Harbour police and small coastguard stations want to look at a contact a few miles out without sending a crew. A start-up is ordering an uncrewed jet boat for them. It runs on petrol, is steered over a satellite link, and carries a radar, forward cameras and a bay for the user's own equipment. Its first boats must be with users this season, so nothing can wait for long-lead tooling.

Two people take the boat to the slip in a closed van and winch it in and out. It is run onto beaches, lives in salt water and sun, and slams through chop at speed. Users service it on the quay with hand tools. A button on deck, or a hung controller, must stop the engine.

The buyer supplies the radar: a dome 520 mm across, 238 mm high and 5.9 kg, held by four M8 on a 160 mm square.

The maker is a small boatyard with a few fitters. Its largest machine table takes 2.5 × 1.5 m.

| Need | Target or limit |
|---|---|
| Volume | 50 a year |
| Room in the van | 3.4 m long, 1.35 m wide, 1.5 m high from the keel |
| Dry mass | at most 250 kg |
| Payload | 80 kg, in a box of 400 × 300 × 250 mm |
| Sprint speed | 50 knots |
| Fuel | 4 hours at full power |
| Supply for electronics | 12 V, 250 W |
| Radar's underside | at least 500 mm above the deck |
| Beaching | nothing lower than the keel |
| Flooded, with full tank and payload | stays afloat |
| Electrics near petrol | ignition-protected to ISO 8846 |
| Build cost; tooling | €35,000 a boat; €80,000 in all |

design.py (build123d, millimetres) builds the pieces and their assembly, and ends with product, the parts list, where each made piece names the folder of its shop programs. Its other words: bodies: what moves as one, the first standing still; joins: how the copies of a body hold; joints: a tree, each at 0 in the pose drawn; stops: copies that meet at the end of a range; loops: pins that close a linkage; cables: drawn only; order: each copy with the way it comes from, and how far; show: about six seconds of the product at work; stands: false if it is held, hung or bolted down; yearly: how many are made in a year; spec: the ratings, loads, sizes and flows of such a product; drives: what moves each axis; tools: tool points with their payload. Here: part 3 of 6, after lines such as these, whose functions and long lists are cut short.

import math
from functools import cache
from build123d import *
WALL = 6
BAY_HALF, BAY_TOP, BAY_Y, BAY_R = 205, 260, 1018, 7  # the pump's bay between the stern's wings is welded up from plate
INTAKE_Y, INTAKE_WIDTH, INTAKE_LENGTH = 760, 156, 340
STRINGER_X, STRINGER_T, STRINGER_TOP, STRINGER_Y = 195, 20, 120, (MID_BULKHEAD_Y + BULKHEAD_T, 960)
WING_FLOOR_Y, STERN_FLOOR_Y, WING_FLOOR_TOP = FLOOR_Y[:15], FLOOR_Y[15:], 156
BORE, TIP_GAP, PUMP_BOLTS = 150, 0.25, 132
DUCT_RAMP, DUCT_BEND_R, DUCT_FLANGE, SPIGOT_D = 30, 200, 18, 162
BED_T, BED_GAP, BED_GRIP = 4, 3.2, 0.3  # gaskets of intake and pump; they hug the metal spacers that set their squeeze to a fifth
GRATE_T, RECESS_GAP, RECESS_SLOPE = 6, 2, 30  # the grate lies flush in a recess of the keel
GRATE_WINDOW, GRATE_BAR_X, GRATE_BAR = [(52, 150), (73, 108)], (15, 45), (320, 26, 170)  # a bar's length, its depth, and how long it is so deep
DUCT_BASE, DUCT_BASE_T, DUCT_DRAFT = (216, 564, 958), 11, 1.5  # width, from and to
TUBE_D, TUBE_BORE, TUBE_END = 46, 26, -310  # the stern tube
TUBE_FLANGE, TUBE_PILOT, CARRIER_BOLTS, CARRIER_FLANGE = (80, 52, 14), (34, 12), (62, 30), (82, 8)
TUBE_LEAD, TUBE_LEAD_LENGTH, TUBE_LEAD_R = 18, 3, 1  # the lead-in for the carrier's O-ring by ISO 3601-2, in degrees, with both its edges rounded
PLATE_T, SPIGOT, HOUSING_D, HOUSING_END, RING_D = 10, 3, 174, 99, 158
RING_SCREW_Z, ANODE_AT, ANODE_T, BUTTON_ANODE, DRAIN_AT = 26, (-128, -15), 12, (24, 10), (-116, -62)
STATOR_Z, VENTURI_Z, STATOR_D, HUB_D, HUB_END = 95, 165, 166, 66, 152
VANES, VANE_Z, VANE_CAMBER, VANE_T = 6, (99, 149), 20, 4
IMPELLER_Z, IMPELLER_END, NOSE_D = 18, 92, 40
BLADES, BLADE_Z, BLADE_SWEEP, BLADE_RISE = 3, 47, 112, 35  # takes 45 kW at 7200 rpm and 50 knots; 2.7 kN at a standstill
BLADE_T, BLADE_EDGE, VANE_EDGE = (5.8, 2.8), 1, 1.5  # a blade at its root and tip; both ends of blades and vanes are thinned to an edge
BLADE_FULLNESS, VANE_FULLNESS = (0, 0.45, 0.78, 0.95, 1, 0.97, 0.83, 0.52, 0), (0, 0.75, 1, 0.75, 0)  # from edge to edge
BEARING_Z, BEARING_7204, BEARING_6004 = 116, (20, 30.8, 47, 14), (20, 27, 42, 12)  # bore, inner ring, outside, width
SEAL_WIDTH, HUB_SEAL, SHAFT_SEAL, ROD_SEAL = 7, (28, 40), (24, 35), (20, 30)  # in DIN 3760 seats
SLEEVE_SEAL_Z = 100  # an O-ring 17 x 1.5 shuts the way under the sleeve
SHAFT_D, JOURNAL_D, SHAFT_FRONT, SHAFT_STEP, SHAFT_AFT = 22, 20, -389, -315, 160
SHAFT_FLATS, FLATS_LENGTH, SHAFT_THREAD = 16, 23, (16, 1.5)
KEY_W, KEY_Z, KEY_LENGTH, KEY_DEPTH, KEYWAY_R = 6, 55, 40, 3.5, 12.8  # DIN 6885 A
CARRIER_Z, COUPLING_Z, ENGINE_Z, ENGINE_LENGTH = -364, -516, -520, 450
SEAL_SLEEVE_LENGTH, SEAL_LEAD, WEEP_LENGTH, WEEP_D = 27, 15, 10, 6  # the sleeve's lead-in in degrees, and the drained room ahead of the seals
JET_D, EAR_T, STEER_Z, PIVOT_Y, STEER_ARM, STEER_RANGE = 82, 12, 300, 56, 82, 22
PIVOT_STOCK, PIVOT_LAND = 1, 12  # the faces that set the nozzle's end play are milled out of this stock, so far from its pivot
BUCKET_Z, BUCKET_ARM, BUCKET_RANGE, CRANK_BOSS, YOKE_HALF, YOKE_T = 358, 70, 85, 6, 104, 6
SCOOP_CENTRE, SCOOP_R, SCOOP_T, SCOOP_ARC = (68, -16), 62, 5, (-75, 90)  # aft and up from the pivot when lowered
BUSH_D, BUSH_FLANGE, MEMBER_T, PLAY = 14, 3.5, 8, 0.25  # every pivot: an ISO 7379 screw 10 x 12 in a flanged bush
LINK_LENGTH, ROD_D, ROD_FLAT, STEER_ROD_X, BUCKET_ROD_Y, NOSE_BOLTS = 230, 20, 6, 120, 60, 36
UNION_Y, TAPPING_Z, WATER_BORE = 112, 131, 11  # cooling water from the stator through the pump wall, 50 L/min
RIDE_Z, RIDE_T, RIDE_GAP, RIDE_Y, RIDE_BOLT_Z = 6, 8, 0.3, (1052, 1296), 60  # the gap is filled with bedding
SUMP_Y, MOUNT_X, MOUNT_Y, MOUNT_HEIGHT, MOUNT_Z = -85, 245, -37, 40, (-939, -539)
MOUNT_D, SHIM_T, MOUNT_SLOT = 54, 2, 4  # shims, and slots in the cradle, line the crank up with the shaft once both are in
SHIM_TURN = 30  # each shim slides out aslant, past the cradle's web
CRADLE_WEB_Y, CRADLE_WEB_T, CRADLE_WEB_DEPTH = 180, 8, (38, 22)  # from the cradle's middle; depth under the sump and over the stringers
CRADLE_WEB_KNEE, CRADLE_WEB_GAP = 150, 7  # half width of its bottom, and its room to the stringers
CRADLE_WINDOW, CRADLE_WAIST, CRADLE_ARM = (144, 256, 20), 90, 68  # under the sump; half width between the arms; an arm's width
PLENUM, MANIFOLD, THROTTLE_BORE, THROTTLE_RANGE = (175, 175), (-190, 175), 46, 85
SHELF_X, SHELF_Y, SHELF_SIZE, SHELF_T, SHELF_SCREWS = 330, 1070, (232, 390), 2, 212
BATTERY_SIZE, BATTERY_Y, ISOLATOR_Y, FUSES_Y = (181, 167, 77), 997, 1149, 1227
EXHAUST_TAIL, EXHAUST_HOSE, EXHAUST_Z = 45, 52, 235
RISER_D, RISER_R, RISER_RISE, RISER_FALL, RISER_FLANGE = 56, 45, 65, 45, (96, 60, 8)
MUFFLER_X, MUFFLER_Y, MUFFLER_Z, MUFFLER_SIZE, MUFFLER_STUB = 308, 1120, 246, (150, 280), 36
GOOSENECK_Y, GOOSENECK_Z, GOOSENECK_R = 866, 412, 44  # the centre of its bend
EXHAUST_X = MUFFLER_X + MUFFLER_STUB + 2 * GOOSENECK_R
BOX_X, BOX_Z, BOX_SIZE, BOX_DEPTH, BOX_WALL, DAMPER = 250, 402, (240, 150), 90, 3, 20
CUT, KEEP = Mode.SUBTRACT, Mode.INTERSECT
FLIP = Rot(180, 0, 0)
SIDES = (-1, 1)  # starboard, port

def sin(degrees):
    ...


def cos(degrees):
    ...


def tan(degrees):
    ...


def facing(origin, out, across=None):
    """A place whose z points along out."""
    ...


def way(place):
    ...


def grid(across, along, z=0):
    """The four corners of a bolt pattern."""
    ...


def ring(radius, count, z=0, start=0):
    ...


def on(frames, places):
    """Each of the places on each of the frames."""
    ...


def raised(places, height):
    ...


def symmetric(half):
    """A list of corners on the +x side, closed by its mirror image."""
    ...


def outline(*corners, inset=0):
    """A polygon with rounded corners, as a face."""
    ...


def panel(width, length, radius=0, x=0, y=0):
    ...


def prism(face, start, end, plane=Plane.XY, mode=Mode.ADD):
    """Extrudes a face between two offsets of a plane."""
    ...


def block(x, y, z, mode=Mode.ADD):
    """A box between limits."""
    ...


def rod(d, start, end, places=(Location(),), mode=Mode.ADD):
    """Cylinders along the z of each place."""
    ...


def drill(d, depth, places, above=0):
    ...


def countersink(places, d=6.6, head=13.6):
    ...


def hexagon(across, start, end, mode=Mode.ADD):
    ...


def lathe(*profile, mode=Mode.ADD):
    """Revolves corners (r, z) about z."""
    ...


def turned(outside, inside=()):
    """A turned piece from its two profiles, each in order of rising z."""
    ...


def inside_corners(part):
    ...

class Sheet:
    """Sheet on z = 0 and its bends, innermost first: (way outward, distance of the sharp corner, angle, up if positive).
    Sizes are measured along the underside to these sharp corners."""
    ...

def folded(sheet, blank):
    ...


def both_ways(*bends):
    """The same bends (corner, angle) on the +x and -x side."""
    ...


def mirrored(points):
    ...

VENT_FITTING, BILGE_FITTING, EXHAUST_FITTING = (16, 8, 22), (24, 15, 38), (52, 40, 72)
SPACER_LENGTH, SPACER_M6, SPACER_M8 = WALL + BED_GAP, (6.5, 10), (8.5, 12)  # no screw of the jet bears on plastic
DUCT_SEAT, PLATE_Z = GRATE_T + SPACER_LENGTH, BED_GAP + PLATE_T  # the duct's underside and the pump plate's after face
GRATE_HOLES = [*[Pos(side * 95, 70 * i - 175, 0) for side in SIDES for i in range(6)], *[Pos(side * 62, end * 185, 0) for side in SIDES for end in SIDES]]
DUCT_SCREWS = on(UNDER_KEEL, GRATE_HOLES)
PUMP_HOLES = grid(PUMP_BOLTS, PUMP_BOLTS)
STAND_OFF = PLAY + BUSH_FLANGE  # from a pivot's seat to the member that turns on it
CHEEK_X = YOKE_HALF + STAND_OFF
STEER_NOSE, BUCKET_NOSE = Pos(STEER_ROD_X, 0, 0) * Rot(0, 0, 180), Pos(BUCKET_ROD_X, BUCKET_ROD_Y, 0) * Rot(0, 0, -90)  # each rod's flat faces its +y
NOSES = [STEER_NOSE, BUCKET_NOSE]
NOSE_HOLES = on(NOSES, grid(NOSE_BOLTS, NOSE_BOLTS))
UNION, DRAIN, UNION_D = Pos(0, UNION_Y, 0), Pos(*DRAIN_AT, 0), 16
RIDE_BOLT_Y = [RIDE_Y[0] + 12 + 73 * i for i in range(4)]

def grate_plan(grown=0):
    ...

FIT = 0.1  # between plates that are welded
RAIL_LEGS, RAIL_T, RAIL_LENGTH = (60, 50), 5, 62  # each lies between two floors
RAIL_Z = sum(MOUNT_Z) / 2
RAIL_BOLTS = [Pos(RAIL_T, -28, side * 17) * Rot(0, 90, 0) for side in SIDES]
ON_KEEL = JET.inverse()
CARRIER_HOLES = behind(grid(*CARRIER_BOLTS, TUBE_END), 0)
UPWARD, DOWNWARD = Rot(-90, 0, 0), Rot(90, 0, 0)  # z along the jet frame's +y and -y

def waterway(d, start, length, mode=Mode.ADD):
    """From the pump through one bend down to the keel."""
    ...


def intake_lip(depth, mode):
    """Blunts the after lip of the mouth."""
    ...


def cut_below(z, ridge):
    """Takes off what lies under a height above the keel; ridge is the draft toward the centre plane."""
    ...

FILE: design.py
def duct_body(stock=0):
    """The solid casting, parted on the centre plane; with stock, as it leaves the sand."""
    width, start, end = DUCT_BASE
    lean, top = width / 2 * tan(DUCT_DRAFT), DUCT_SEAT + DUCT_BASE_T
    front, flare = -WALL - DUCT_FLANGE, 95 * tan(DUCT_DRAFT)
    with BuildPart() as body:
        prism(outline(*symmetric([(0, -90, 200), (79, -79, 12), (90, 0, 200), (79, 79, 12), (0, 90, 200)])), front - 5, 10)
        prism(outline(*symmetric([(0, front - flare), (95, front), (95, stock - WALL), (0, stock - WALL + flare * bool(stock))])), -100, 100, Plane.XZ, KEEP)
        waterway(SPIGOT_D, stock, 440)
        rod(TUBE_D, TUBE_END, -150)
        sections = [(x, lean * (not x)) for x in (-width / 2, 0, width / 2)]
        add(ON_KEEL * Solid.make_loft([Wire.make_polygon([(x, start + lean - more, -10), (x, end + more, -10), (x, end + more, top + more), (x, start + lean - more, top + more)]) for x, more in sections], ruled=True))
        cut_below(DUCT_SEAT - stock, lean * bool(stock))
        fillet([e for e in inside_corners(body.part) if (e @ 0.5).Z < front and e.length > 50], 4)
        with BuildPart():
            x, y, back, face = TUBE_FLANGE[0] / 2, TUBE_FLANGE[1] / 2, TUBE_END + TUBE_FLANGE[2], TUBE_END - stock
            taper = x * tan(DUCT_DRAFT)
            prism(outline(*symmetric([(0, -y, 200), (x, taper - y, 7), (x, y - taper, 7), (0, y, 200)])), face - 5, back + 5)
            prism(outline(*symmetric([(0, face - taper * bool(stock)), (x + 1, face), (x + 1, back), (0, back + taper)])), -50, 50, Plane.XZ, KEEP)
    return body.part


TUBE_MOUTH_R = TUBE_PILOT[0] / 2 + TUBE_LEAD_LENGTH * tan(TUBE_LEAD)


def tube_pilot():
    """Half the section (r, z) of the seal carrier's seat, from the flange's face inward."""
    r, floor = TUBE_PILOT[0] / 2, TUBE_END + TUBE_PILOT[1] + 1
    mouth = [(TUBE_D / 2, TUBE_END), (TUBE_MOUTH_R, TUBE_END, TUBE_LEAD_R), (r, TUBE_END + TUBE_LEAD_LENGTH, TUBE_LEAD_R)]
    return [(0, TUBE_END - 1), (TUBE_D / 2, TUBE_END - 1), *mouth, (r, floor), (0, floor)]


def make_intake_duct():
    with BuildPart() as duct:
        add(duct_body())
        waterway(BORE, 5, 480, CUT)
        intake_lip(5, CUT)
        rod(TUBE_BORE, TUBE_END, -150, mode=CUT)
        rod(8, -WALL - DUCT_FLANGE - 4, 0, PUMP_HOLES, CUT)  # M8
        lathe(*tube_pilot(), mode=CUT)
        drill(6, TUBE_FLANGE[2] + 1, CARRIER_HOLES)  # M6
        drill(6, DUCT_SEAT + DUCT_BASE_T + 4, on(ON_KEEL, DUCT_SCREWS))  # M6
    return duct.part


def make_intake_gasket():
    with BuildPart() as gasket:
        with BuildSketch():
            add(grate_plan())
            with Locations((0, INTAKE_Y)):
                SlotOverall(INTAKE_LENGTH - 4, BORE + 1, rotation=90, mode=CUT)
        extrude(amount=BED_T)
        rod(SPACER_M6[1] - BED_GRIP, -10, 1, DUCT_SCREWS, CUT)
    return gasket.part


def grate_outline():
    """A frame that clamps the keel all round the opening, notched for the bars."""
    with BuildSketch() as sketch:
        add(Pos(0, INTAKE_Y) * Rot(0, 0, 180) * grate_plan())
        add(outline(*symmetric([*[(x, -y, 10) for x, y in GRATE_WINDOW], *[(x, y, 10) for x, y in GRATE_WINDOW[::-1]]])), mode=CUT)
        with Locations([(side * x, 0) for side in SIDES for x in GRATE_BAR_X]):
            Rectangle(GRATE_T + 2 * FIT, GRATE_BAR[0] + 2 * FIT, mode=CUT)
        with Locations(GRATE_HOLES):
            Circle(3.3, mode=CUT)
    return sketch.face()


def make_grate():
    with BuildPart() as grate:
        prism(grate_outline(), -GRATE_T, 0)
        countersink(GRATE_HOLES)
    return grate.part


GRATE_BARS = [facing((side * x - GRATE_T / 2, INTAKE_Y, 0), (1, 0, 0), (0, 1, 0)) for side in SIDES for x in GRATE_BAR_X]


def make_grate_bar():
    """On edge, welded into the frame. It takes 2.4 kN at its middle before it sets."""
    length, depth, belly = GRATE_BAR
    with BuildPart() as bar:
        prism(outline(*symmetric([(length / 2, 0), (length / 2, GRATE_T), (length / 2 - 18, GRATE_T, 10), (belly / 2, depth, 60)])), 0, GRATE_T)
    return bar.part


def make_spacer(bore, d):
    return tube(bore, d, SPACER_LENGTH)


def pump_plate_outline(bolt=9, screw=6.6):
    with BuildSketch() as sketch:
        add(outline((-132, -88, 20), (120, -88, 20), (160, -50, 20), (160, 40, 20), (50, 138, 20), (-50, 138, 20), (-172, 92, 12), (-172, -44, 20)))
        Circle(BORE / 2, mode=CUT)
        for d, places in ((bolt, PUMP_HOLES), (screw, NOSE_HOLES), (ROD_D + 1, NOSES), (UNION_D + 0.5, [UNION]), (BILGE_FITTING[0] + 0.5, [DRAIN])):
            with Locations(places):
                Circle(d / 2, mode=CUT)
    return sketch.face()


ANODE = Pos(*ANODE_AT, PLATE_Z)


def make_pump_plate():
    with BuildPart() as plate:
        prism(pump_plate_outline(), BED_GAP, PLATE_Z)
        rod(HOUSING_D + 0.1, PLATE_Z - SPIGOT, PLATE_Z, mode=CUT)
        rod(ROD_SEAL[1], PLATE_Z - SEAL_WIDTH, PLATE_Z, NOSES, CUT)
        drill(6, PLATE_T, [ANODE])  # M6
    return plate.part


def make_pump_gasket():
    with BuildPart() as gasket:
        prism(pump_plate_outline(SPACER_M8[1] - BED_GRIP, SPACER_M6[1] - BED_GRIP), 0, BED_T)
    return gasket.part


def make_anode(d=50, thick=ANODE_T):
    return turned([(d / 2, 0), (d / 2, thick, d / 10)], [(3.3, 0), (3.3, thick)])


HOUSING_Z = PLATE_Z - SPIGOT
RING_SCREW = Pos(0, HOUSING_D / 2, RING_SCREW_Z) * UPWARD  # its tip keeps the wear ring from turning when cold
HOUSING_OUTSIDE = [(HOUSING_D / 2 - 0.8, HOUSING_Z), (HOUSING_D / 2, HOUSING_Z + 0.8), (HOUSING_D / 2, HOUSING_END - 0.8), (HOUSING_D / 2 - 0.8, HOUSING_END)]
HOUSING_INSIDE = [(RING_D / 2, HOUSING_Z), (RING_D / 2, STATOR_Z - 0.5), (RING_D / 2 + 0.5, STATOR_Z), (STATOR_D / 2 + 0.05, STATOR_Z), (STATOR_D / 2 + 0.05, HOUSING_END - 0.5), (STATOR_D / 2 + 0.55, HOUSING_END)]
RING_OUTSIDE = [(RING_D / 2 - 0.5, HOUSING_Z), (RING_D / 2 + 0.04, HOUSING_Z + 2), (RING_D / 2 + 0.04, STATOR_Z)]
RING_INSIDE = [(BORE / 2 + 0.5, HOUSING_Z), (BORE / 2, HOUSING_Z + 0.5), (BORE / 2, STATOR_Z)]


def make_impeller_housing():
    with BuildPart() as housing:
        add(turned(HOUSING_OUTSIDE, HOUSING_INSIDE))
        drill(5, 10, [RING_SCREW])  # M5
    return housing.part


def make_wear_ring():
    with BuildPart() as liner:
        add(turned(RING_OUTSIDE, RING_INSIDE))
        drill(5.5, 14, [RING_SCREW])
    return liner.part


def blade_stations():
    """From leading to trailing edge; the pitch grows along the blade."""
    return [Rot(0, 0, -BLADE_SWEEP * i / 8) * Pos(0, 0, BLADE_Z + BLADE_RISE * (0.8 * i / 8 + 0.2 * (i / 8) ** 2)) for i in range(9)]


def blade_section(fullness):
    root, tip = ((BLADE_EDGE + (thick - BLADE_EDGE) * fullness) / 2 for thick in BLADE_T)
    return (Plane.XZ * Rot(0, 0, -90) * outline(*symmetric([(root + 1.9, 28), (root + 1.9, 32.6), (root, 33.2, 2), (tip, 80)]))).outer_wire()


def impeller_body(stock=0):
    sections = [station * blade_section(fullness) for station, fullness in zip(blade_stations(), BLADE_FULLNESS)]
    with BuildPart() as body:
        with Locations(ring(0, BLADES)):
            add(Solid.make_loft(sections))
        rod(BORE - 2 * TIP_GAP + 2 * stock, 0, 100, mode=KEEP)
        back = IMPELLER_END + stock
        lathe((0, IMPELLER_Z - stock), (NOSE_D / 2, IMPELLER_Z - stock), (NOSE_D / 2, 30, 4), (HUB_D / 2, 40, 4), (HUB_D / 2, back), (0, back))
    return body.part


def make_impeller():
    with BuildPart() as impeller:
        add(impeller_body())
        rod(JOURNAL_D + 0.03, 0, 100, mode=CUT)
        block((0, KEYWAY_R), (-KEY_W / 2, KEY_W / 2), (0, 100), CUT)
    return impeller.part


def vane_stations():
    return [Rot(0, 0, -VANE_CAMBER * (1 - i / 4) ** 2) * Pos(0, 0, VANE_Z[0] + (VANE_Z[1] - VANE_Z[0]) * i / 4) for i in range(5)]


CONE_HOLES = ring(28.5, 3, HUB_END, 30)
TAPPING = Pos(0, 91, TAPPING_Z) * UPWARD
STATOR_ANODE = Rot(0, 0, 90) * TAPPING
BOSS_D, BOSS_Z, PAD_END = 17, 113, 149  # the bolts' bosses run on to the venturi, whose ears bear on them; the pads for tapping and anode end sooner
HUB_INSIDE = [(17, STATOR_Z), (17, STATOR_Z + 2), (HUB_SEAL[1] / 2, STATOR_Z + 2), (HUB_SEAL[1] / 2, BEARING_Z - 1), (HUB_SEAL[1] / 2 + 0.5, BEARING_Z), (BEARING_7204[2] / 2, BEARING_Z), (BEARING_7204[2] / 2, HUB_END - 1.2), (BEARING_7204[2] / 2 + 0.5, HUB_END)]


def vane_section(fullness):
    half = (VANE_EDGE + (VANE_T - VANE_EDGE) * fullness) / 2
    return (Rot(0, 0, -90) * outline(*symmetric([(half + 3, 30), (half + 3, 32.2), (half, 33.2, 3), (half, 74.6, 3), (half + 3, 75.2), (half + 3, 78)]))).outer_wire()


def stator_body(stock=0):
    sections = [station * vane_section(fullness) for station, fullness in zip(vane_stations(), VANE_FULLNESS)]
    with BuildPart() as body:
        front, r = STATOR_Z - stock, STATOR_D / 2
        rod(STATOR_D, front, VENTURI_Z + stock)
        rod(STATOR_D + 2 * stock, front, HOUSING_END + 2)
        rod(STATOR_D + 2, HOUSING_END + 2, BOSS_Z)
        rod(BORE, front, VENTURI_Z + stock, mode=CUT)
        rod(HUB_D, front, HUB_END + stock)
        with Locations(ring(0, VANES)):
            add(Solid.make_loft(sections))
        with BuildSketch(Plane.XY.offset(BOSS_Z)):
            with Locations(ring(PUMP_BOLTS / math.sqrt(2) - 6, 4, start=45)):
                SlotCenterToCenter(12, BOSS_D)
            Circle(r - 2, mode=CUT)
        extrude(amount=VENTURI_Z + stock - BOSS_Z)
        with BuildSketch(Plane.XY.offset(BOSS_Z)):
            add(panel(26, 14, 3, y=TAPPING.position.Y - 7))
            add(panel(14, 18, 3, x=STATOR_ANODE.position.X + 7))
            Circle(r - 2, mode=CUT)
        extrude(amount=PAD_END - BOSS_Z)
    return body.part

def make_stator():
    with BuildPart() as stator:
        add(stator_body())
        lathe((0, STATOR_Z), *HUB_INSIDE, (0, HUB_END), mode=CUT)
        rod(RING_D + 0.1, VENTURI_Z - SPIGOT, VENTURI_Z, mode=CUT)
        rod(9, BOSS_Z, VENTURI_Z, PUMP_HOLES, CUT)
        drill(4, 14, CONE_HOLES)  # M4
        drill(UNION_D, 20, [TAPPING])  # M16 x 1.5
        drill(6, 10, [STATOR_ANODE])  # M6
    return stator.part


NUT_Z = BEARING_Z + 2 * BEARING_7204[3]
CONE_SPIGOT, O_RING_Z = BEARING_7204[2] / 2 - 0.025, NUT_Z + 4
CONE_GROOVE = (21.5, O_RING_Z - 1.7, O_RING_Z + 1.7)
CONE_OUTSIDE = [(CONE_SPIGOT - 0.5, NUT_Z), (CONE_SPIGOT, NUT_Z + 1), (CONE_SPIGOT, HUB_END), (HUB_D / 2, HUB_END), (HUB_D / 2, HUB_END + 5), (24, HUB_END + 5), (24, HUB_END + 12), (15, 195), (4, 212)]
CONE_INSIDE = [(20, NUT_Z), (20, HUB_END + 4), (10, HUB_END + 4), (10, SHAFT_AFT + 4)]


def make_tail_cone():
    with BuildPart() as cone:
        lathe(*CONE_OUTSIDE, (0, CONE_OUTSIDE[-1][1]), (0, CONE_INSIDE[-1][1]), *CONE_INSIDE[::-1])
        r, start, end = CONE_GROOVE
        lathe((r, start), (25, start), (25, end), (r, end), mode=CUT)
        rod(4.5, 0, 5, CONE_HOLES, CUT)
    return cone.part


STEER_SEATS = [Pos(0, 0, STEER_Z) * turn * Pos(0, 0, PIVOT_Y) for turn in (UPWARD, DOWNWARD)]
VENTURI_INSIDE = [(BORE / 2, VENTURI_Z - SPIGOT), (BORE / 2, VENTURI_Z + EAR_T), (JET_D / 2, STEER_Z - 8), (JET_D / 2, STEER_Z + 12)]


def venturi_body(stock=0):
    (_, start), (_, shoulder), (r, throat), (_, end) = VENTURI_INSIDE
    with BuildPart() as body:
        lathe((0, start - stock), (RING_D / 2 + stock, start - stock), (RING_D / 2 + stock, shoulder), (BORE / 2 + 4, shoulder), (r + 4, throat), (r + 4, end), (0, end))
        with BuildSketch(Plane.XY.offset(VENTURI_Z - stock)):
            Circle(STATOR_D / 2)
            with Locations(ring(PUMP_BOLTS / math.sqrt(2) - 10, 4, start=45)):
                SlotCenterToCenter(20, 22)
        extrude(amount=EAR_T + stock)
        prism(outline((-10, 225), (10, 225), (10, STEER_Z + 10, 9), (-10, STEER_Z + 10, 9)), -PIVOT_Y - PIVOT_STOCK, PIVOT_Y + PIVOT_STOCK, Plane.XZ)
        lathe((0, start - 5), (BORE / 2, start - 5), *VENTURI_INSIDE[1:], (0, end), mode=CUT)
        fillet([e for e in inside_corners(body.part) if (e @ 0.5).Z > VENTURI_Z + 1], 1)
    return body.part


def make_venturi():
    with BuildPart() as venturi:
        add(venturi_body())
        rod(9, VENTURI_Z, VENTURI_Z + EAR_T, PUMP_HOLES, CUT)
        for seat in STEER_SEATS:
            prism(panel(2 * PIVOT_LAND, 2 * PIVOT_LAND), 0, PIVOT_STOCK, Plane(seat), CUT)
        drill(8, 20, STEER_SEATS)  # M8
    return venturi.part


STEER_PIN = Pos(STEER_ARM, -ROD_FLAT, STEER_Z) * DOWNWARD
NOZZLE_ANODE = Pos(-79, MEMBER_T / 2, STEER_Z + 13) * UPWARD
NOZZLE_INSIDE = [(62, STEER_Z), (62, STEER_Z + 16), (45, STEER_Z + 72), (45, STEER_Z + 90)]
LUG_HALF, LUG_LENGTH, LUG_Y = 14, 28, (PIVOT_Y + STAND_OFF, PIVOT_Y + STAND_OFF + MEMBER_T)  # the nozzle's pivot lugs, and their milled faces


def nozzle_body(stock=0):
    with BuildPart() as body:
        lathe(*NOZZLE_INSIDE, *[(r + 4, z) for r, z in NOZZLE_INSIDE[::-1]])
        lug = outline(*symmetric([(LUG_HALF, STEER_Z - LUG_HALF, 13), (LUG_HALF, STEER_Z + LUG_LENGTH, 6)]))
        for side in SIDES:
            prism(lug, *sorted(side * y for y in (LUG_Y[0] - PIVOT_STOCK, LUG_Y[1] + stock)), Plane.XZ)
        arm = outline((63, STEER_Z), (STEER_ARM - 12, STEER_Z), (STEER_ARM - 8, STEER_Z - 11, 6), (STEER_ARM + 12, STEER_Z - 11, 5), (STEER_ARM + 12, STEER_Z + 11, 8), (56, STEER_Z + 44), (63, STEER_Z + 16))
        prism(arm, ROD_FLAT - 14, ROD_FLAT, Plane.XZ)
        prism(outline((-63, STEER_Z), (-91, STEER_Z), (-91, STEER_Z + 26, 8), (-60, STEER_Z + 26), (-63, STEER_Z + 16)), -MEMBER_T / 2, MEMBER_T / 2, Plane.XZ)
    return body.part


def make_steering_nozzle():
    with BuildPart() as nozzle:
        add(nozzle_body())
        block((-LUG_HALF, LUG_HALF), (-LUG_Y[0], LUG_Y[0]), (STEER_Z - LUG_HALF, STEER_Z + PIVOT_LAND), CUT)
        rod(BUSH_D, 0, 20, STEER_SEATS, CUT)
        drill(8, 14, [STEER_PIN])  # M8
        drill(6, MEMBER_T, [NOZZLE_ANODE])  # M6
    return nozzle.part


# The bucket is drawn lowered: x aft, y up, z to port from the middle of its pivot
CRANK = tuple(BUCKET_ARM * f(90 - BUCKET_RANGE / 2) for f in (cos, sin))
BUCKET = Pos(0, 0, BUCKET_Z) * facing((0, 0, 0), (-1, 0, 0), (0, 0, 1)) * Rot(0, 0, BUCKET_RANGE)
BUCKET_SEATS = [Pos(0, 0, BUCKET_Z) * Rot(0, 90 * side, 0) * Pos(0, 0, YOKE_HALF) for side in SIDES]
CRANK_SEAT = Pos(*CRANK, CHEEK_X + MEMBER_T + CRANK_BOSS)
BUCKET_ANODE = Pos(*SCOOP_CENTRE, -CHEEK_X - MEMBER_T) * FLIP


def on_scoop(radius, angle):
    return (SCOOP_CENTRE[0] + radius * cos(angle), SCOOP_CENTRE[1] + radius * sin(angle))


def bucket_body():
    low, high = SCOOP_ARC
    outer = SCOOP_R + SCOOP_T
    with BuildSketch() as cheek:
        with BuildLine():
            CenterArc(SCOOP_CENTRE, outer, low, high - low - 35)
            FilletPolyline(on_scoop(outer, high - 35), (CRANK[0] - 1, CRANK[1] + 19), (-23, 1), on_scoop(SCOOP_R - 3, low - 12), radius=13)
            Line(on_scoop(SCOOP_R - 3, low - 12), on_scoop(outer, low))
        make_face()
    with BuildSketch() as scoop:
        with Locations(SCOOP_CENTRE):
            Circle(outer)
            Circle(SCOOP_R, mode=CUT)
        add(outline(SCOOP_CENTRE, *[on_scoop(150, low + (high - low) * i / 3) for i in range(4)]), mode=KEEP)
    with BuildPart() as body:
        prism(scoop.face(), -CHEEK_X, CHEEK_X)
        for side in SIDES:
            prism(cheek.face(), *sorted((side * CHEEK_X, side * (CHEEK_X + MEMBER_T))))
        fillet(body.edges().filter_by(GeomType.CIRCLE).filter_by(lambda e: abs(e.radius - SCOOP_R) < 0.01), 3)
        rod(18, -CRANK_BOSS, 0, [CRANK_SEAT])
    return body.part


def make_bucket():
    with BuildPart() as bucket:
        add(bucket_body())
        rod(BUSH_D, -120, 120, mode=CUT)
        drill(8, 14, [CRANK_SEAT])  # M8
        drill(6, MEMBER_T, [BUCKET_ANODE])  # M6
    return bucket.part


YOKE = Sheet(YOKE_T, 8, ((1, 0), YOKE_HALF, 90))
YOKE_Z = VENTURI_Z + EAR_T


def yoke_blank():
    """An arm on two legs, each under a pump bolt; the steering link runs between them. It fits either side."""
    eye, root, fork = YOKE_HALF + BUCKET_Z - YOKE_Z, YOKE_HALF + 18, YOKE_HALF + 108

    def both_edges(*edge):
        return YOKE.outline(*edge, *[(x, -y, *radius) for x, y, *radius in edge[::-1]])

    with BuildSketch() as blank:
        add(both_edges((52, 84, 4), (root, 84), (eye - 50, 38), (eye + 16, 18, 14)))
        add(both_edges((40, 32), (root, 32), (fork, 21, 12)), mode=CUT)
        Circle(BORE / 2 + 7, mode=CUT)
        YOKE.pierce(9, [(PUMP_BOLTS / 2, side * PUMP_BOLTS / 2) for side in SIDES])
        YOKE.pierce(8.1, [(eye, 0)])
    return blank.face()


def make_yoke():
    return folded(YOKE, yoke_blank())


def link_outline():
    with BuildSketch() as sketch:
        add(panel(LINK_LENGTH, 14, x=LINK_LENGTH / 2))
        with Locations((0, 0), (LINK_LENGTH, 0)):
            Circle(12.5)
        fillet(sketch.vertices().filter_by(lambda v: abs(abs(v.Y) - 7) < 0.01), 10)
    return sketch.face()


def make_link():
    with BuildPart() as link:
        prism(link_outline(), 0, MEMBER_T)
        rod(BUSH_D, 0, MEMBER_T, [Pos(0, 0), Pos(LINK_LENGTH, 0)], CUT)
    return link.part


BUSH_OUTSIDE = [(10, 0), (10, BUSH_FLANGE), (BUSH_D / 2 + 0.03, BUSH_FLANGE), (BUSH_D / 2 + 0.03, BUSH_FLANGE + MEMBER_T - 1), (BUSH_D / 2 - 0.3, BUSH_FLANGE + MEMBER_T)]
BUSH_INSIDE = [(5.05, 0), (5.05, BUSH_FLANGE + MEMBER_T)]


def make_bush():
    return turned(BUSH_OUTSIDE, BUSH_INSIDE)


def make_shoulder_screw():
    with BuildPart() as screw:
        lathe((0, -13), (4, -13), (4, 0), (5, 0), (5, 12), (8, 12), (8, 19, 0.8), (0, 19))
        hexagon(5, 15, 19, CUT)
    return screw.part


def linkage(nose, pin):
    """Places of the rod, of its seat and of the link that joins it to a pin's seat."""
    rod_at = nose.position
    across = pin.position - rod_at
    across -= way(pin) * across.dot(way(pin)) + Vector(0, 0, across.Z)
    eye = Pos(0, 0, pin.position.Z - math.sqrt(LINK_LENGTH**2 - across.length**2)) * nose
    seat, start = eye * Pos(0, ROD_FLAT, 0) * UPWARD, (pin * Pos(0, 0, STAND_OFF)).position
    toward = eye.position - start
    return eye, seat, facing(start, way(pin), toward - way(pin) * toward.dot(way(pin)))


BUCKET_PIN = BUCKET * CRANK_SEAT
STEER_ROD, STEER_ROD_SEAT, STEER_LINK = linkage(STEER_NOSE, STEER_PIN)
BUCKET_ROD, BUCKET_ROD_SEAT, BUCKET_LINK = linkage(BUCKET_NOSE, BUCKET_PIN)
PIVOTS = [*STEER_SEATS, *BUCKET_SEATS, STEER_PIN, STEER_ROD_SEAT, BUCKET_PIN, BUCKET_ROD_SEAT]


ACTUATORS, MOTOR_OFFSET = [Pos(nose.position) * Pos(0, 0, -WALL) for nose in NOSES], 54


def make_actuator_case():
    with BuildPart() as case:
        prism(panel(50, 50, 7), -20, 0)
        prism(panel(44, 44, 8), -215, -20)
        prism(panel(62, 114, 24, y=MOTOR_OFFSET / 2 + 2), -250, -205)
        rod(58, -205, -85, [Pos(0, MOTOR_OFFSET)])
        rod(18, -262, -250, [Pos(0, MOTOR_OFFSET)])  # plug
        rod(ROD_D + 0.1, -200, 0, mode=CUT)
        drill(6, 15, grid(NOSE_BOLTS, NOSE_BOLTS))
    return case.part


def make_actuator_rod():
    with BuildPart() as piston:
        lathe((0, -230), (ROD_D / 2, -230), (ROD_D / 2, 11), (ROD_D / 2 - 1, 12), (0, 12))
        block((-11, 11), (ROD_FLAT, 11), (-14, 13), CUT)
        rod(8, -11, 11, [UPWARD], CUT)
    return piston.part


SHAFT_FORE = [(JOURNAL_D / 2 - 1.5, SHAFT_FRONT), (JOURNAL_D / 2, SHAFT_FRONT + 3), (JOURNAL_D / 2, SHAFT_STEP), (SHAFT_D / 2, SHAFT_STEP)]
THREAD_R = SHAFT_THREAD[0] / 2
SHAFT_TAIL = [(SHAFT_D / 2, IMPELLER_Z), (JOURNAL_D / 2, IMPELLER_Z), (JOURNAL_D / 2, NUT_Z - 5), (JOURNAL_D / 2 - 0.5, NUT_Z - 4), (THREAD_R, NUT_Z - 4), (THREAD_R, SHAFT_AFT - 1.2), (THREAD_R - 1.2, SHAFT_AFT)]
SHAFT_RELIEF = (THREAD_R - 1.1, NUT_Z - 4, NUT_Z - 1)
SHAFT_GROOVE = (JOURNAL_D / 2 - 1.2, SLEEVE_SEAL_Z - 1, SLEEVE_SEAL_Z + 1)
KEYSEAT = facing((JOURNAL_D / 2 - KEY_DEPTH, 0, KEY_Z), (1, 0, 0), (0, 0, 1))


def key_outline():
    with BuildSketch() as sketch:
        SlotOverall(KEY_LENGTH, KEY_W)
    return sketch.face()


def make_shaft():
    with BuildPart() as shaft:
        add(turned(SHAFT_FORE + SHAFT_TAIL))
        for r, start, end in (SHAFT_RELIEF, SHAFT_GROOVE):
            lathe((r, start), (11, start), (11, end), (r, end), mode=CUT)
        for side in SIDES:
            block((side * SHAFT_FLATS / 2, side * 12), (-12, 12), (SHAFT_FRONT, SHAFT_FRONT + FLATS_LENGTH), CUT)
        prism(key_outline(), 0, 5, Plane(KEYSEAT), CUT)
    return shaft.part


def make_key():
    with BuildPart() as key:
        prism(key_outline(), 0, KEY_W)
    return key.part


SLEEVE_OUTSIDE = [(HUB_SEAL[0] / 2 - 0.6, IMPELLER_END), (HUB_SEAL[0] / 2, IMPELLER_END + 1.5), (HUB_SEAL[0] / 2, BEARING_Z - 1.5), (HUB_SEAL[0] / 2 - 0.6, BEARING_Z)]
SLEEVE_INSIDE = [(JOURNAL_D / 2 + 0.015, IMPELLER_END), (JOURNAL_D / 2 + 0.015, BEARING_Z)]


def make_sleeve():
    return turned(SLEEVE_OUTSIDE, SLEEVE_INSIDE)


SEAL_SLEEVE_Z, SEAL_SLEEVE_R = SHAFT_STEP - SEAL_SLEEVE_LENGTH, SHAFT_SEAL[0] / 2
SEAL_SLEEVE_OUTSIDE = [(SEAL_SLEEVE_R - 1.5, SEAL_SLEEVE_Z), (SEAL_SLEEVE_R, SEAL_SLEEVE_Z + 1.5 / tan(SEAL_LEAD)), (SEAL_SLEEVE_R, SHAFT_STEP - 1), (SEAL_SLEEVE_R - 0.5, SHAFT_STEP)]
SEAL_SLEEVE_INSIDE = [(JOURNAL_D / 2 + 0.02, SEAL_SLEEVE_Z), (JOURNAL_D / 2 + 0.02, SHAFT_STEP)]


def make_seal_sleeve():
    """Bonded on the shaft. The flats pass 2 clear of the lips, and the bearing guides the shaft before the cone meets them."""
    return turned(SEAL_SLEEVE_OUTSIDE, SEAL_SLEEVE_INSIDE)


CARRIER_SEAT = CARRIER_Z + BEARING_6004[3] + 8
SEAL_SEAT = CARRIER_SEAT + WEEP_LENGTH + 2 * SEAL_WIDTH
WEEP_HOLES = on(ring(28, 2, CARRIER_SEAT + WEEP_LENGTH / 2, 90), Rot(0, 90, 0))
CARRIER_SCREWS = on(ring(28, 2, CARRIER_SEAT - BEARING_6004[3] - 2.1), Rot(0, 90, 0))  # their tips keep the bearing in
CARRIER_END, CARRIER_BACK, PILOT_R = TUBE_END + TUBE_PILOT[1], TUBE_END - CARRIER_FLANGE[1], TUBE_PILOT[0] / 2 - 0.025
CARRIER_GROOVE = (TUBE_PILOT[0] / 2 - 2, TUBE_END + 4.3, TUBE_END + 7.7)  # O-ring 29 x 2.5
CARRIER_OUTSIDE = [(27, CARRIER_Z), (28, CARRIER_Z + 1), (28, CARRIER_BACK), (CARRIER_FLANGE[0] / 2, CARRIER_BACK), (CARRIER_FLANGE[0] / 2, TUBE_END), (PILOT_R, TUBE_END), (PILOT_R, CARRIER_END - 1), (PILOT_R - 0.8, CARRIER_END)]
CARRIER_INSIDE = [(BEARING_6004[2] / 2 + 0.5, CARRIER_Z), (BEARING_6004[2] / 2 - 0.005, CARRIER_Z + 1), (BEARING_6004[2] / 2 - 0.005, CARRIER_SEAT), (SHAFT_SEAL[1] / 2 + 0.5, CARRIER_SEAT), (SHAFT_SEAL[1] / 2 + 0.5, CARRIER_SEAT + WEEP_LENGTH - 1), (SHAFT_SEAL[1] / 2, CARRIER_SEAT + WEEP_LENGTH), (SHAFT_SEAL[1] / 2, SEAL_SEAT), (12.5, SEAL_SEAT), (12.5, CARRIER_END)]


def make_seal_carrier():
    """Bolted to the duct's stern tube, it holds the shaft's forward bearing and seals. What passes the seals drips out ahead of them."""
    with BuildPart() as carrier:
        add(turned(CARRIER_OUTSIDE, CARRIER_INSIDE))
        r, start, end = CARRIER_GROOVE
        lathe((r, start), (r + 3, start), (r + 3, end), (r, end), mode=CUT)
        drill(4, 9, CARRIER_SCREWS)  # M4
        drill(WEEP_D, 12, WEEP_HOLES)
        drill(6.6, CARRIER_FLANGE[1], raised(CARRIER_HOLES, CARRIER_FLANGE[1]))
    return carrier.part


def tube(bore, d, length):
    return turned([(d / 2, 0), (d / 2, length)], [(bore / 2, 0), (bore / 2, length)])


def make_lip_seal(bore, d):
    with BuildPart() as seal:
        lathe((bore / 2, 0), (d / 2, 0), (d / 2, SEAL_WIDTH), (d / 2 - 1.5, SEAL_WIDTH), (d / 2 - 1.5, 2), (bore / 2 + 1.5, 2), (bore / 2 + 1.5, 6), (bore / 2, 6))
    return seal.part


def make_inner_ring(bore, shoulder, d, width):
    return tube(bore, shoulder, width)


def make_outer_ring(bore, shoulder, d, width):
    with BuildPart() as outer:
        lathe((shoulder / 2 + 0.05, 0.5), (d / 2 - 4, 0.5), (d / 2 - 4, 0), (d / 2, 0, 1), (d / 2, width, 1), (d / 2 - 4, width), (d / 2 - 4, width - 0.5), (shoulder / 2 + 0.05, width - 0.5))
    return outer.part


def make_o_ring(bore, cord=2.5):
    with BuildPart() as seal:
        Torus((bore + cord) / 2, cord / 2)
    return seal.part


UNION_THREAD, TAIL_D = 30, 13.5
ELBOW_OUTLET = Pos(0, 0, UNION_Y - TAPPING.position.Y) * UPWARD


def make_union():
    """Hose tails on both ends of an M16 thread."""
    with BuildPart() as union:
        hexagon(22, 0, 6)
        rod(UNION_D, -UNION_THREAD, 0)
        rod(TAIL_D, -UNION_THREAD - 22, 28)
        rod(WATER_BORE, -UNION_THREAD - 22, 28, mode=CUT)
    return union.part


def make_elbow():
    """Its screen lies flush in the stator's wall, where the jet sweeps it clean."""
    with BuildPart() as elbow:
        rod(UNION_D, -15, 0)
        prism(panel(20, 20, 3), 0, 31)
        rod(TAIL_D, 0, 32, [ELBOW_OUTLET])
        rod(WATER_BORE + 2, -14, 27, mode=CUT)
        rod(WATER_BORE, 0, 32, [ELBOW_OUTLET], CUT)
        rod(3.5, -15, -14, [Pos(0, 0), *ring(4.4, 6)], CUT)
    return elbow.part


def make_drain_socket():
    thread, _, flange = BILGE_FITTING
    return turned([(thread / 2, -UNION_THREAD), (thread / 2, 0), (flange / 2, 0), (flange / 2, 4, 2)], [(7, -UNION_THREAD), (7, -10), (8, -10), (8, 4)])


def make_drain_plug():
    with BuildPart() as plug:
        lathe((0, -8), (8, -8), (8, 4), (13, 4), (13, 8, 1), (0, 8))
        block((-12, 12), (-2, 2), (8, 20))
    return plug.part


RIDE_HALF = BAY_HALF - RIDE_GAP
RIDE = Sheet(RIDE_T, 14, *both_ways((RIDE_HALF, 90)))
RIDE_HOLES = mirrored([(RIDE_HALF + RIDE_BOLT_Z - RIDE_Z, y) for y in RIDE_BOLT_Y])


def ride_plate_blank():
    with BuildSketch() as blank:
        add(RIDE.outline(*symmetric([(RIDE_HOLES[-1][0] + 16, y, 8) for y in RIDE_Y])))
        RIDE.pierce(8.7, RIDE_HOLES)
    return blank.face()


def make_ride_plate():
    return folded(RIDE, ride_plate_blank())


# ================================================================ Engine

ENGINE_FRONT = ENGINE_Z - ENGINE_LENGTH
CYLINDERS = [ENGINE_Z - ENGINE_LENGTH / 2 + 92 * i for i in (-1, 0, 1)]
ENGINE_FEET = [Pos(side * 70, SUMP_Y, CYLINDERS[1] + z) * DOWNWARD for side in SIDES for z in (-150, 150)]
GUARD_Y, GUARD_LENGTH = 48, 156
GUARD_HOLES = [Pos(side * 24, GUARD_Y + 18, ENGINE_Z) for side in SIDES]
THROTTLE = Pos(*PLENUM, ENGINE_FRONT + 70) * FLIP
THROTTLE_HOLES, THROTTLE_Z = grid(56, 56), 28
STARTER, CONTROLLER, EARTH_STUD = (-112, 100), (150, 250), (-40, 232)
RISER, RISER_HOLES = Pos(*MANIFOLD, ENGINE_Z - 35), [Pos(side * 38, 0) for side in SIDES]
RISER_CREST = Pos(0, RISER_R + RISER_RISE, 2 * RISER_R + RISER_FLANGE[2])  # the centre of its upper bend
RISER_OUTLET = RISER_CREST * Rot(RISER_FALL, 0, 0) * Pos(0, RISER_R, 35)


def make_engine():
    aft, front = ENGINE_Z, ENGINE_FRONT
    with BuildPart() as engine:
        prism(outline(*symmetric([(95, SUMP_Y, 8), (116, -20, 30), (116, 45, 30), (76, 100, 20), (76, 215)])), front + 35, aft - 25)  # crankcase and cylinders
        prism(panel(196, 52, 10, y=238), front + 45, aft - 45)  # head
        prism(panel(164, 56, 20, y=264), front + 55, aft - 55)  # cam cover
        lathe((0, front), (70, front, 12), (82, front + 36), (0, front + 36))  # generator
        rod(160, aft - 26, aft)
        for z in CYLINDERS:
            rod(30, 285, 304, [Pos(0, 0, z) * UPWARD])  # coil
            rod(38, 0, 105, [facing((88, 242, z), (PLENUM[0] - 88, PLENUM[1] - 242, 0))])  # inlet runner
            rod(42, 0, 115, [facing((-88, 240, z), (MANIFOLD[0] + 88, MANIFOLD[1] - 240, 0))])  # exhaust port
        with Locations(PLENUM):
            add(turned([(48, front + 78, 10), (48, aft - 70, 30)]))
        prism(panel(74, 74, 9, *PLENUM), front + 70, front + 80)
        with Locations(MANIFOLD):
            add(turned([(38, front + 90, 25), (38, aft - 70, 10), (28, aft - 55), (28, aft - 40)]))
        prism(panel(*RISER_FLANGE[:2], 20), -16, 0, Plane(RISER))
        rod(36, 285, 302, [Pos(45, 0, aft - 88) * UPWARD])  # oil cap and dipstick
        rod(66, aft - 190, aft - 40, [Pos(*STARTER)])
        rod(8, aft - 40, aft - 24, [Pos(*STARTER)])
        rod(70, 60, 160, [Pos(0, 70, aft - 85) * Rot(0, 90, 0)])  # oil filter
        prism(panel(110, 28, 4, *CONTROLLER), front + 140, front + 300)
        rod(8, front + 20, front + 50, [Pos(60, 232)])  # fuel rail
        rod(6, front + 35, front + 50, [Pos(*EARTH_STUD)])
        rod(TAIL_D, aft - 30, aft + 14, [Pos(50, 125)])  # cooling water
        rod(40.1, aft - 60, aft, mode=CUT)
        drill(THROTTLE_BORE, 60, [THROTTLE])
        drill(6, 14, GUARD_HOLES + on(THROTTLE, THROTTLE_HOLES))
        drill(10, 24, ENGINE_FEET)
        drill(8, 16, on(RISER, RISER_HOLES))
    return engine.part


def pipe(d, plane, *corners, radius):
    """A round bar along corners in a plane, bent to a radius."""
    with BuildLine(plane) as path:
        FilletPolyline(*corners, radius=radius)
    first, second = (plane.from_local_coords(c) for c in corners[:2])
    return Solid.sweep(Face(Wire.make_circle(d / 2, Plane(first, z_dir=second - first))), path.wire())


def make_riser():
    """Water-jacketed; the cooling water joins the gas past its crest, and can only run on aft."""
    upright, outlet = RISER_FLANGE[2] + RISER_R, (RISER_OUTLET * Pos(0, 0, -30)).position
    corners = (0, 0), (0, upright), (outlet.Y + (outlet.Z - upright) * tan(RISER_FALL), upright), (outlet.Y, outlet.Z)
    body = pipe(RISER_D, Plane.YZ, *corners, radius=RISER_R)
    with BuildPart() as riser:
        add(body)
        prism(panel(*RISER_FLANGE[:2], 20), 0, RISER_FLANGE[2])
        rod(EXHAUST_TAIL, -31, 0, [RISER_OUTLET])
        rod(9, 0, RISER_FLANGE[2], RISER_HOLES, CUT)
    return riser.part


def make_crankshaft():
    return turned([(20, ENGINE_Z - 59.9), (20, COUPLING_Z), (10, COUPLING_Z), (10, COUPLING_Z + 28)])


def make_throttle_body():
    with BuildPart() as body:
        prism(panel(74, 74, 9), 0, 8)
        rod(56, 0, 56)
        block((24, 52), (-18, 18), (12, 46))  # motor and gears
        lathe((24, 56), (33, 56), (33, 84, 4), (0, 84), (0, 81), (24, 81))  # flame arrester
        rod(THROTTLE_BORE, 0, 60, mode=CUT)
        for z in (62, 69, 76):
            rod(4, -50, 50, on(ring(0, 3, z), UPWARD), CUT)
        rod(8.1, -27, 40, [Pos(0, 0, THROTTLE_Z) * Rot(0, 90, 0)], CUT)
        rod(6.6, 0, 8, THROTTLE_HOLES, CUT)
    return body.part


def make_throttle_plate():
    with BuildPart() as plate:
        rod(THROTTLE_BORE - 0.3, THROTTLE_Z - 0.75, THROTTLE_Z + 0.75)
        rod(8, -26.9, 39.9, [Pos(0, 0, THROTTLE_Z) * Rot(0, 90, 0)])
    return plate.part


# Two spiders 68 apart, each good for 0.9 degrees, take 1.05 of offset; the mounts snub at 0.8
COUPLING_D, COUPLING_BOSS, COUPLING_HUB, COUPLING_DISC, COUPLING_GAP, COUPLING_SPACER = 80, 48, 28, 10, 24, 44
COUPLING_END = COUPLING_Z + 2 * (COUPLING_HUB + COUPLING_GAP) + COUPLING_SPACER
SPIDER_Z = [COUPLING_Z + COUPLING_HUB + i * (COUPLING_GAP + COUPLING_SPACER) for i in range(2)]
DRIVEN_HUB = Pos(0, 0, COUPLING_END) * FLIP
# The driven hub is open toward its y: it drops over the shaft's flats, and a half shell clamps it from below
SHELL_LENGTH, SHELL_Y, SHELL_SLIT, HUB_SCREW_X, HUB_SCREW_SEAT = 22, 6, 0.5, 15, 9
HUB_SCREWS = [Pos(side * HUB_SCREW_X, -HUB_SCREW_SEAT, SHELL_LENGTH / 2 - 1) * DOWNWARD for side in SIDES]


def jaws(start, half_angle, count, z, mode):
    for i in range(count):
        turn = start + 360 * i / count
        prism(outline(*[(r * cos(turn + a), r * sin(turn + a)) for r, a in ((20, -half_angle), (44, -half_angle), (44, half_angle), (20, half_angle))]), *z, mode=mode)


def make_coupling_hub(driven):
    with BuildPart() as hub:
        rod(COUPLING_BOSS, 0, COUPLING_HUB)
        rod(COUPLING_D + 10, SHELL_LENGTH if driven else COUPLING_HUB - COUPLING_DISC, COUPLING_HUB)
        jaws(60 * driven, 18, 3, (COUPLING_HUB, COUPLING_HUB + COUPLING_GAP - 2), Mode.ADD)
        rod(COUPLING_D, 0, 60, mode=KEEP)
        with BuildSketch():
            Circle(JOURNAL_D / 2)
            if driven:
                Rectangle(SHAFT_FLATS + 0.1, 30, mode=KEEP)
        extrude(amount=COUPLING_HUB, mode=CUT)
        if driven:
            block((-COUPLING_BOSS / 2, COUPLING_BOSS / 2), (SHELL_Y - SHELL_SLIT, COUPLING_BOSS / 2), (0, SHELL_LENGTH), CUT)
            drill(6.6, COUPLING_BOSS / 2, HUB_SCREWS)
            rod(11, 0, COUPLING_BOSS / 2, HUB_SCREWS, CUT)
    return hub.part


def make_hub_shell():
    with BuildPart() as shell:
        add(tube(JOURNAL_D, COUPLING_BOSS, SHELL_LENGTH - SHELL_SLIT))
        block((-COUPLING_BOSS / 2, COUPLING_BOSS / 2), (SHELL_Y, COUPLING_BOSS / 2), (0, SHELL_LENGTH), KEEP)
        drill(6, COUPLING_BOSS, HUB_SCREWS)  # M6
    return shell.part


def make_coupling_spacer():
    with BuildPart() as spacer:
        rod(COUPLING_D + 10, 0, COUPLING_SPACER)
        jaws(60, 18, 3, (2 - COUPLING_GAP, 0), Mode.ADD)
        jaws(0, 18, 3, (COUPLING_SPACER, COUPLING_SPACER + COUPLING_GAP - 2), Mode.ADD)
        rod(COUPLING_D, -COUPLING_GAP, COUPLING_SPACER + COUPLING_GAP, mode=KEEP)
        rod(COUPLING_BOSS, 0, COUPLING_SPACER, mode=CUT)
    return spacer.part


def make_spider():
    with BuildPart() as spider:
        rod(COUPLING_D - 1, 0, COUPLING_GAP)
        jaws(0, 18, 6, (0, COUPLING_GAP), CUT)
        rod(28, 0, COUPLING_GAP, mode=CUT)
    return spider.part


GUARD = Sheet(2, 2.5, ((0, 1), 0, 90), *both_ways((GUARD_Y, -90)))


def guard_blank():
    with BuildSketch() as blank:
        add(GUARD.outline(*symmetric([(GUARD_Y + 68, -GUARD_LENGTH, 5), (GUARD_Y + 68, -8, 5), (38, -8), (38, 30, 5)])))
        GUARD.pierce(6.6, [(p.position.X, p.position.Y - GUARD_Y) for p in GUARD_HOLES])
    return blank.face()


def make_guard():
    return folded(GUARD, guard_blank())


CRADLE_T, CRADLE_FLOOR, CRADLE_SLOPE = 6, 115, 60
CRADLE_RISE = MOUNT_Y + MOUNT_HEIGHT + SHIM_T - SUMP_Y + CRADLE_T
CRADLE_EDGE = CRADLE_FLOOR + CRADLE_RISE / sin(CRADLE_SLOPE)
CRADLE = Sheet(CRADLE_T, 8, *both_ways((CRADLE_FLOOR, CRADLE_SLOPE), (CRADLE_EDGE, -CRADLE_SLOPE)))
CRADLE_PLACE = Pos(0, SUMP_Y - CRADLE_T, RAIL_Z) * UPWARD
MOUNTS = [Pos(side * MOUNT_X, MOUNT_Y, z) * UPWARD for side in SIDES for z in MOUNT_Z]
SHIM_TURNS = [90 - side * 90 + side * end * SHIM_TURN for side in SIDES for end in SIDES]
SHIMS = [mount * Pos(0, 0, MOUNT_HEIGHT + SHIM_T) * Rot(0, 0, turn) for mount, turn in zip(MOUNTS, SHIM_TURNS)]
CRADLE_WEBS = [CRADLE_PLACE * Pos(0, end * CRADLE_WEB_Y) * Rot(90, 0, 0) * Pos(0, 0, -CRADLE_WEB_T / 2) for end in SIDES]


def cradle_blank():
    eye = CRADLE_EDGE + MOUNT_X - CRADLE_FLOOR - CRADLE_RISE / tan(CRADLE_SLOPE)
    half = (MOUNT_Z[1] - MOUNT_Z[0]) / 2
    with BuildSketch() as blank:
        r = MOUNT_D / 2
        end = [(CRADLE_WAIST - r, half, 12), (CRADLE_WAIST, half + r, 12)]
        arm = [*end, (eye + r, half + r, 20), (eye + r, half - r, 20), (CRADLE_EDGE + 25, half + r - CRADLE_ARM, 20), (CRADLE_WAIST, half + r - CRADLE_ARM, 12)]
        add(CRADLE.outline(*symmetric([*[(x, -y, radius) for x, y, radius in arm], *arm[::-1]])))
        RectangleRounded(*CRADLE_WINDOW, mode=CUT)
        CRADLE.pierce(11, [(p.position.X, RAIL_Z - p.position.Z) for p in ENGINE_FEET])
        with Locations([CRADLE.flat(*p) for p in mirrored([(eye, -half), (eye, half)])]):
            SlotCenterToCenter(MOUNT_SLOT, 11, mode=CUT)
    return blank.face()


def make_cradle():
    return folded(CRADLE, cradle_blank())


def make_cradle_web():
    """On edge under each end of the cradle, TIG-welded along both sides; it carries the engine out to the mounts."""
    keel, neck = -CRADLE_WEB_DEPTH[0], CRADLE_RISE - CRADLE_WEB_DEPTH[1]
    tip, shoulder = STRINGER_X + STRINGER_T - 3, CRADLE_FLOOR + CRADLE_RISE / tan(CRADLE_SLOPE)
    free = [(CRADLE_WEB_KNEE, keel, 40), (STRINGER_X - CRADLE_WEB_GAP, neck, 6), (tip, neck, 6)]
    seam = [(tip, CRADLE_RISE), (shoulder, CRADLE_RISE, CRADLE.radius), (CRADLE_FLOOR, 0, CRADLE.radius + CRADLE_T)]
    with BuildPart() as web:
        prism(outline(*symmetric(free + seam), inset=FIT), 0, CRADLE_WEB_T)
    return web.part


RAIL_MOUNTS = [Pos(MOUNT_X - STRINGER_X - STRINGER_T, 0, 0) * UPWARD]


def rail_section():
    wide, deep = RAIL_LEGS
    return [(0, 0), (0, -deep), (RAIL_T, -deep), (RAIL_T, -RAIL_T), (wide, -RAIL_T), (wide, 0)]


def make_rail():
    with BuildPart() as rail:
        prism(outline(*rail_section()), -RAIL_LENGTH / 2, RAIL_LENGTH / 2)
        drill(9, RAIL_T, RAIL_BOLTS)
        drill(11, RAIL_T, RAIL_MOUNTS)
    return rail.part


def make_engine_mount():
    """A rubber cone in a steel cup, whose lip stops the engine in a slam or a turn."""
    r = MOUNT_D / 2
    return turned([(5, -22), (5, 0), (r, 0), (r, 27, 4), (r - 9, 27), (r - 9, 31), (r - 3, 33), (r - 3, MOUNT_HEIGHT), (5, MOUNT_HEIGHT), (5, MOUNT_HEIGHT + 20)])


def make_mount_shim():
    """A horseshoe between mount and cradle, which slides out inboard."""
    with BuildPart() as shim:
        rod(MOUNT_D, -SHIM_T, 0)
        rod(11, -SHIM_T, 0, mode=CUT)
        block((0, MOUNT_D), (-5.5, 5.5), (-SHIM_T, 0), CUT)
    return shim.part


def make_damper():
    with BuildPart() as damper:
        add(turned([(10, 0), (10, 2), (9, DAMPER / 2, DAMPER), (10, DAMPER - 2), (10, DAMPER)]))
        drill(5, 8, [FLIP, Pos(0, 0, DAMPER)])
    return damper.part


# ================================================================ Shelves, fuel and fittings

SHELF_TOP = WING_FLOOR_TOP + SHELF_T
SHELVES = {side: Pos(side * SHELF_X, SHELF_Y, WING_FLOOR_TOP) for side in SIDES}
MUFFLER = Pos(MUFFLER_X, MUFFLER_Y, SHELF_TOP)
GOOSENECK, GOOSENECK_FEET = Pos(EXHAUST_X - GOOSENECK_R, GOOSENECK_Y, SHELF_TOP), [Pos(0, y) for y in (38, 84)]
BATTERY, ISOLATOR, FUSES = (Pos(-SHELF_X, y, SHELF_TOP) for y in (BATTERY_Y, ISOLATOR_Y, FUSES_Y))
MUFFLER_FEET, UNIT_FEET, FOOT = grid(168, 160), [Pos(side * 62, 0) for side in SIDES], 4
BATTERY_FEET = [Pos(0, side * (BATTERY_SIZE[1] / 2 + 16)) for side in SIDES]
SHELF_HOLES = {1: on(MUFFLER, MUFFLER_FEET) + on(GOOSENECK, GOOSENECK_FEET), -1: on(BATTERY, BATTERY_FEET) + on([ISOLATOR, FUSES], UNIT_FEET)}
SHELF_SCREW_HOLES = [Pos(side * SHELF_SCREWS / 2, y - SHELF_Y, SHELF_T) for side in SIDES for y in STERN_FLOOR_Y]

def make_shelf(side):
    with BuildPart() as shelf:
        prism(panel(*SHELF_SIZE, 6), 0, SHELF_T)
        if side > 0:
            prism(panel(120, 250, 20, MUFFLER_X - SHELF_X, MUFFLER_Y - SHELF_Y), 0, SHELF_T, mode=CUT)  # open under the muffler
        drill(4.5, SHELF_T, SHELF_SCREW_HOLES)
        drill(8.7, SHELF_T, on(SHELVES[side].inverse(), SHELF_HOLES[side]))
    return shelf.part


MUFFLER_PORTS = [Pos(side * MUFFLER_STUB, -MUFFLER_SIZE[1] / 2 - 30, MUFFLER_Z - SHELF_TOP) * DOWNWARD for side in SIDES]  # in and out
GOOSENECK_PORTS = [Pos(side * GOOSENECK_R, 60, z - SHELF_TOP) * UPWARD for side, z in zip(SIDES, (MUFFLER_Z, EXHAUST_Z))]


def make_muffler():
    z, (d, length) = MUFFLER_Z - SHELF_TOP, MUFFLER_SIZE
    with BuildPart() as muffler:
        with Locations(Pos(0, 0, z) * UPWARD):
            add(turned([(d / 2, -length / 2, 12), (d / 2, length / 2, 12)]))
        for x, y, _ in (p.position for p in MUFFLER_FEET[2:]):
            prism(panel(2 * x + 18, 24, 4, y=y), 0, FOOT)
            block((-45, 45), (y - 2, y + 2), (FOOT, z))
        rod(EXHAUST_TAIL, -35, 0, MUFFLER_PORTS)
        rod(6.6, 0, FOOT, MUFFLER_FEET, CUT)
    return muffler.part


def make_gooseneck():
    """The sea must climb 175 above the loaded waterline to pass it."""
    d, top = EXHAUST_TAIL, GOOSENECK_Z - SHELF_TOP
    legs = [pipe(d, Plane.YZ.offset(x), (y, z), (0, z), (0, top), radius=30) for x, y, z in (p.position for p in GOOSENECK_PORTS)]
    with BuildPart() as gooseneck:
        add(legs)
        with BuildSketch(Plane.XY.offset(top)) as section, Locations((GOOSENECK_R, 0)):
            Circle(d / 2)
        revolve(section.sketch, Axis((0, 0, top), (0, -1, 0)), 180)
        prism(outline(*symmetric([(18, 0), (GOOSENECK_R - 10, MUFFLER_Z - SHELF_TOP + 40), (GOOSENECK_R - 10, top - 20)])), -14, -10, Plane.XZ)
        prism(panel(36, 86, 5, y=52), 0, FOOT)
        rod(6.6, 0, FOOT, GOOSENECK_FEET, CUT)
    return gooseneck.part
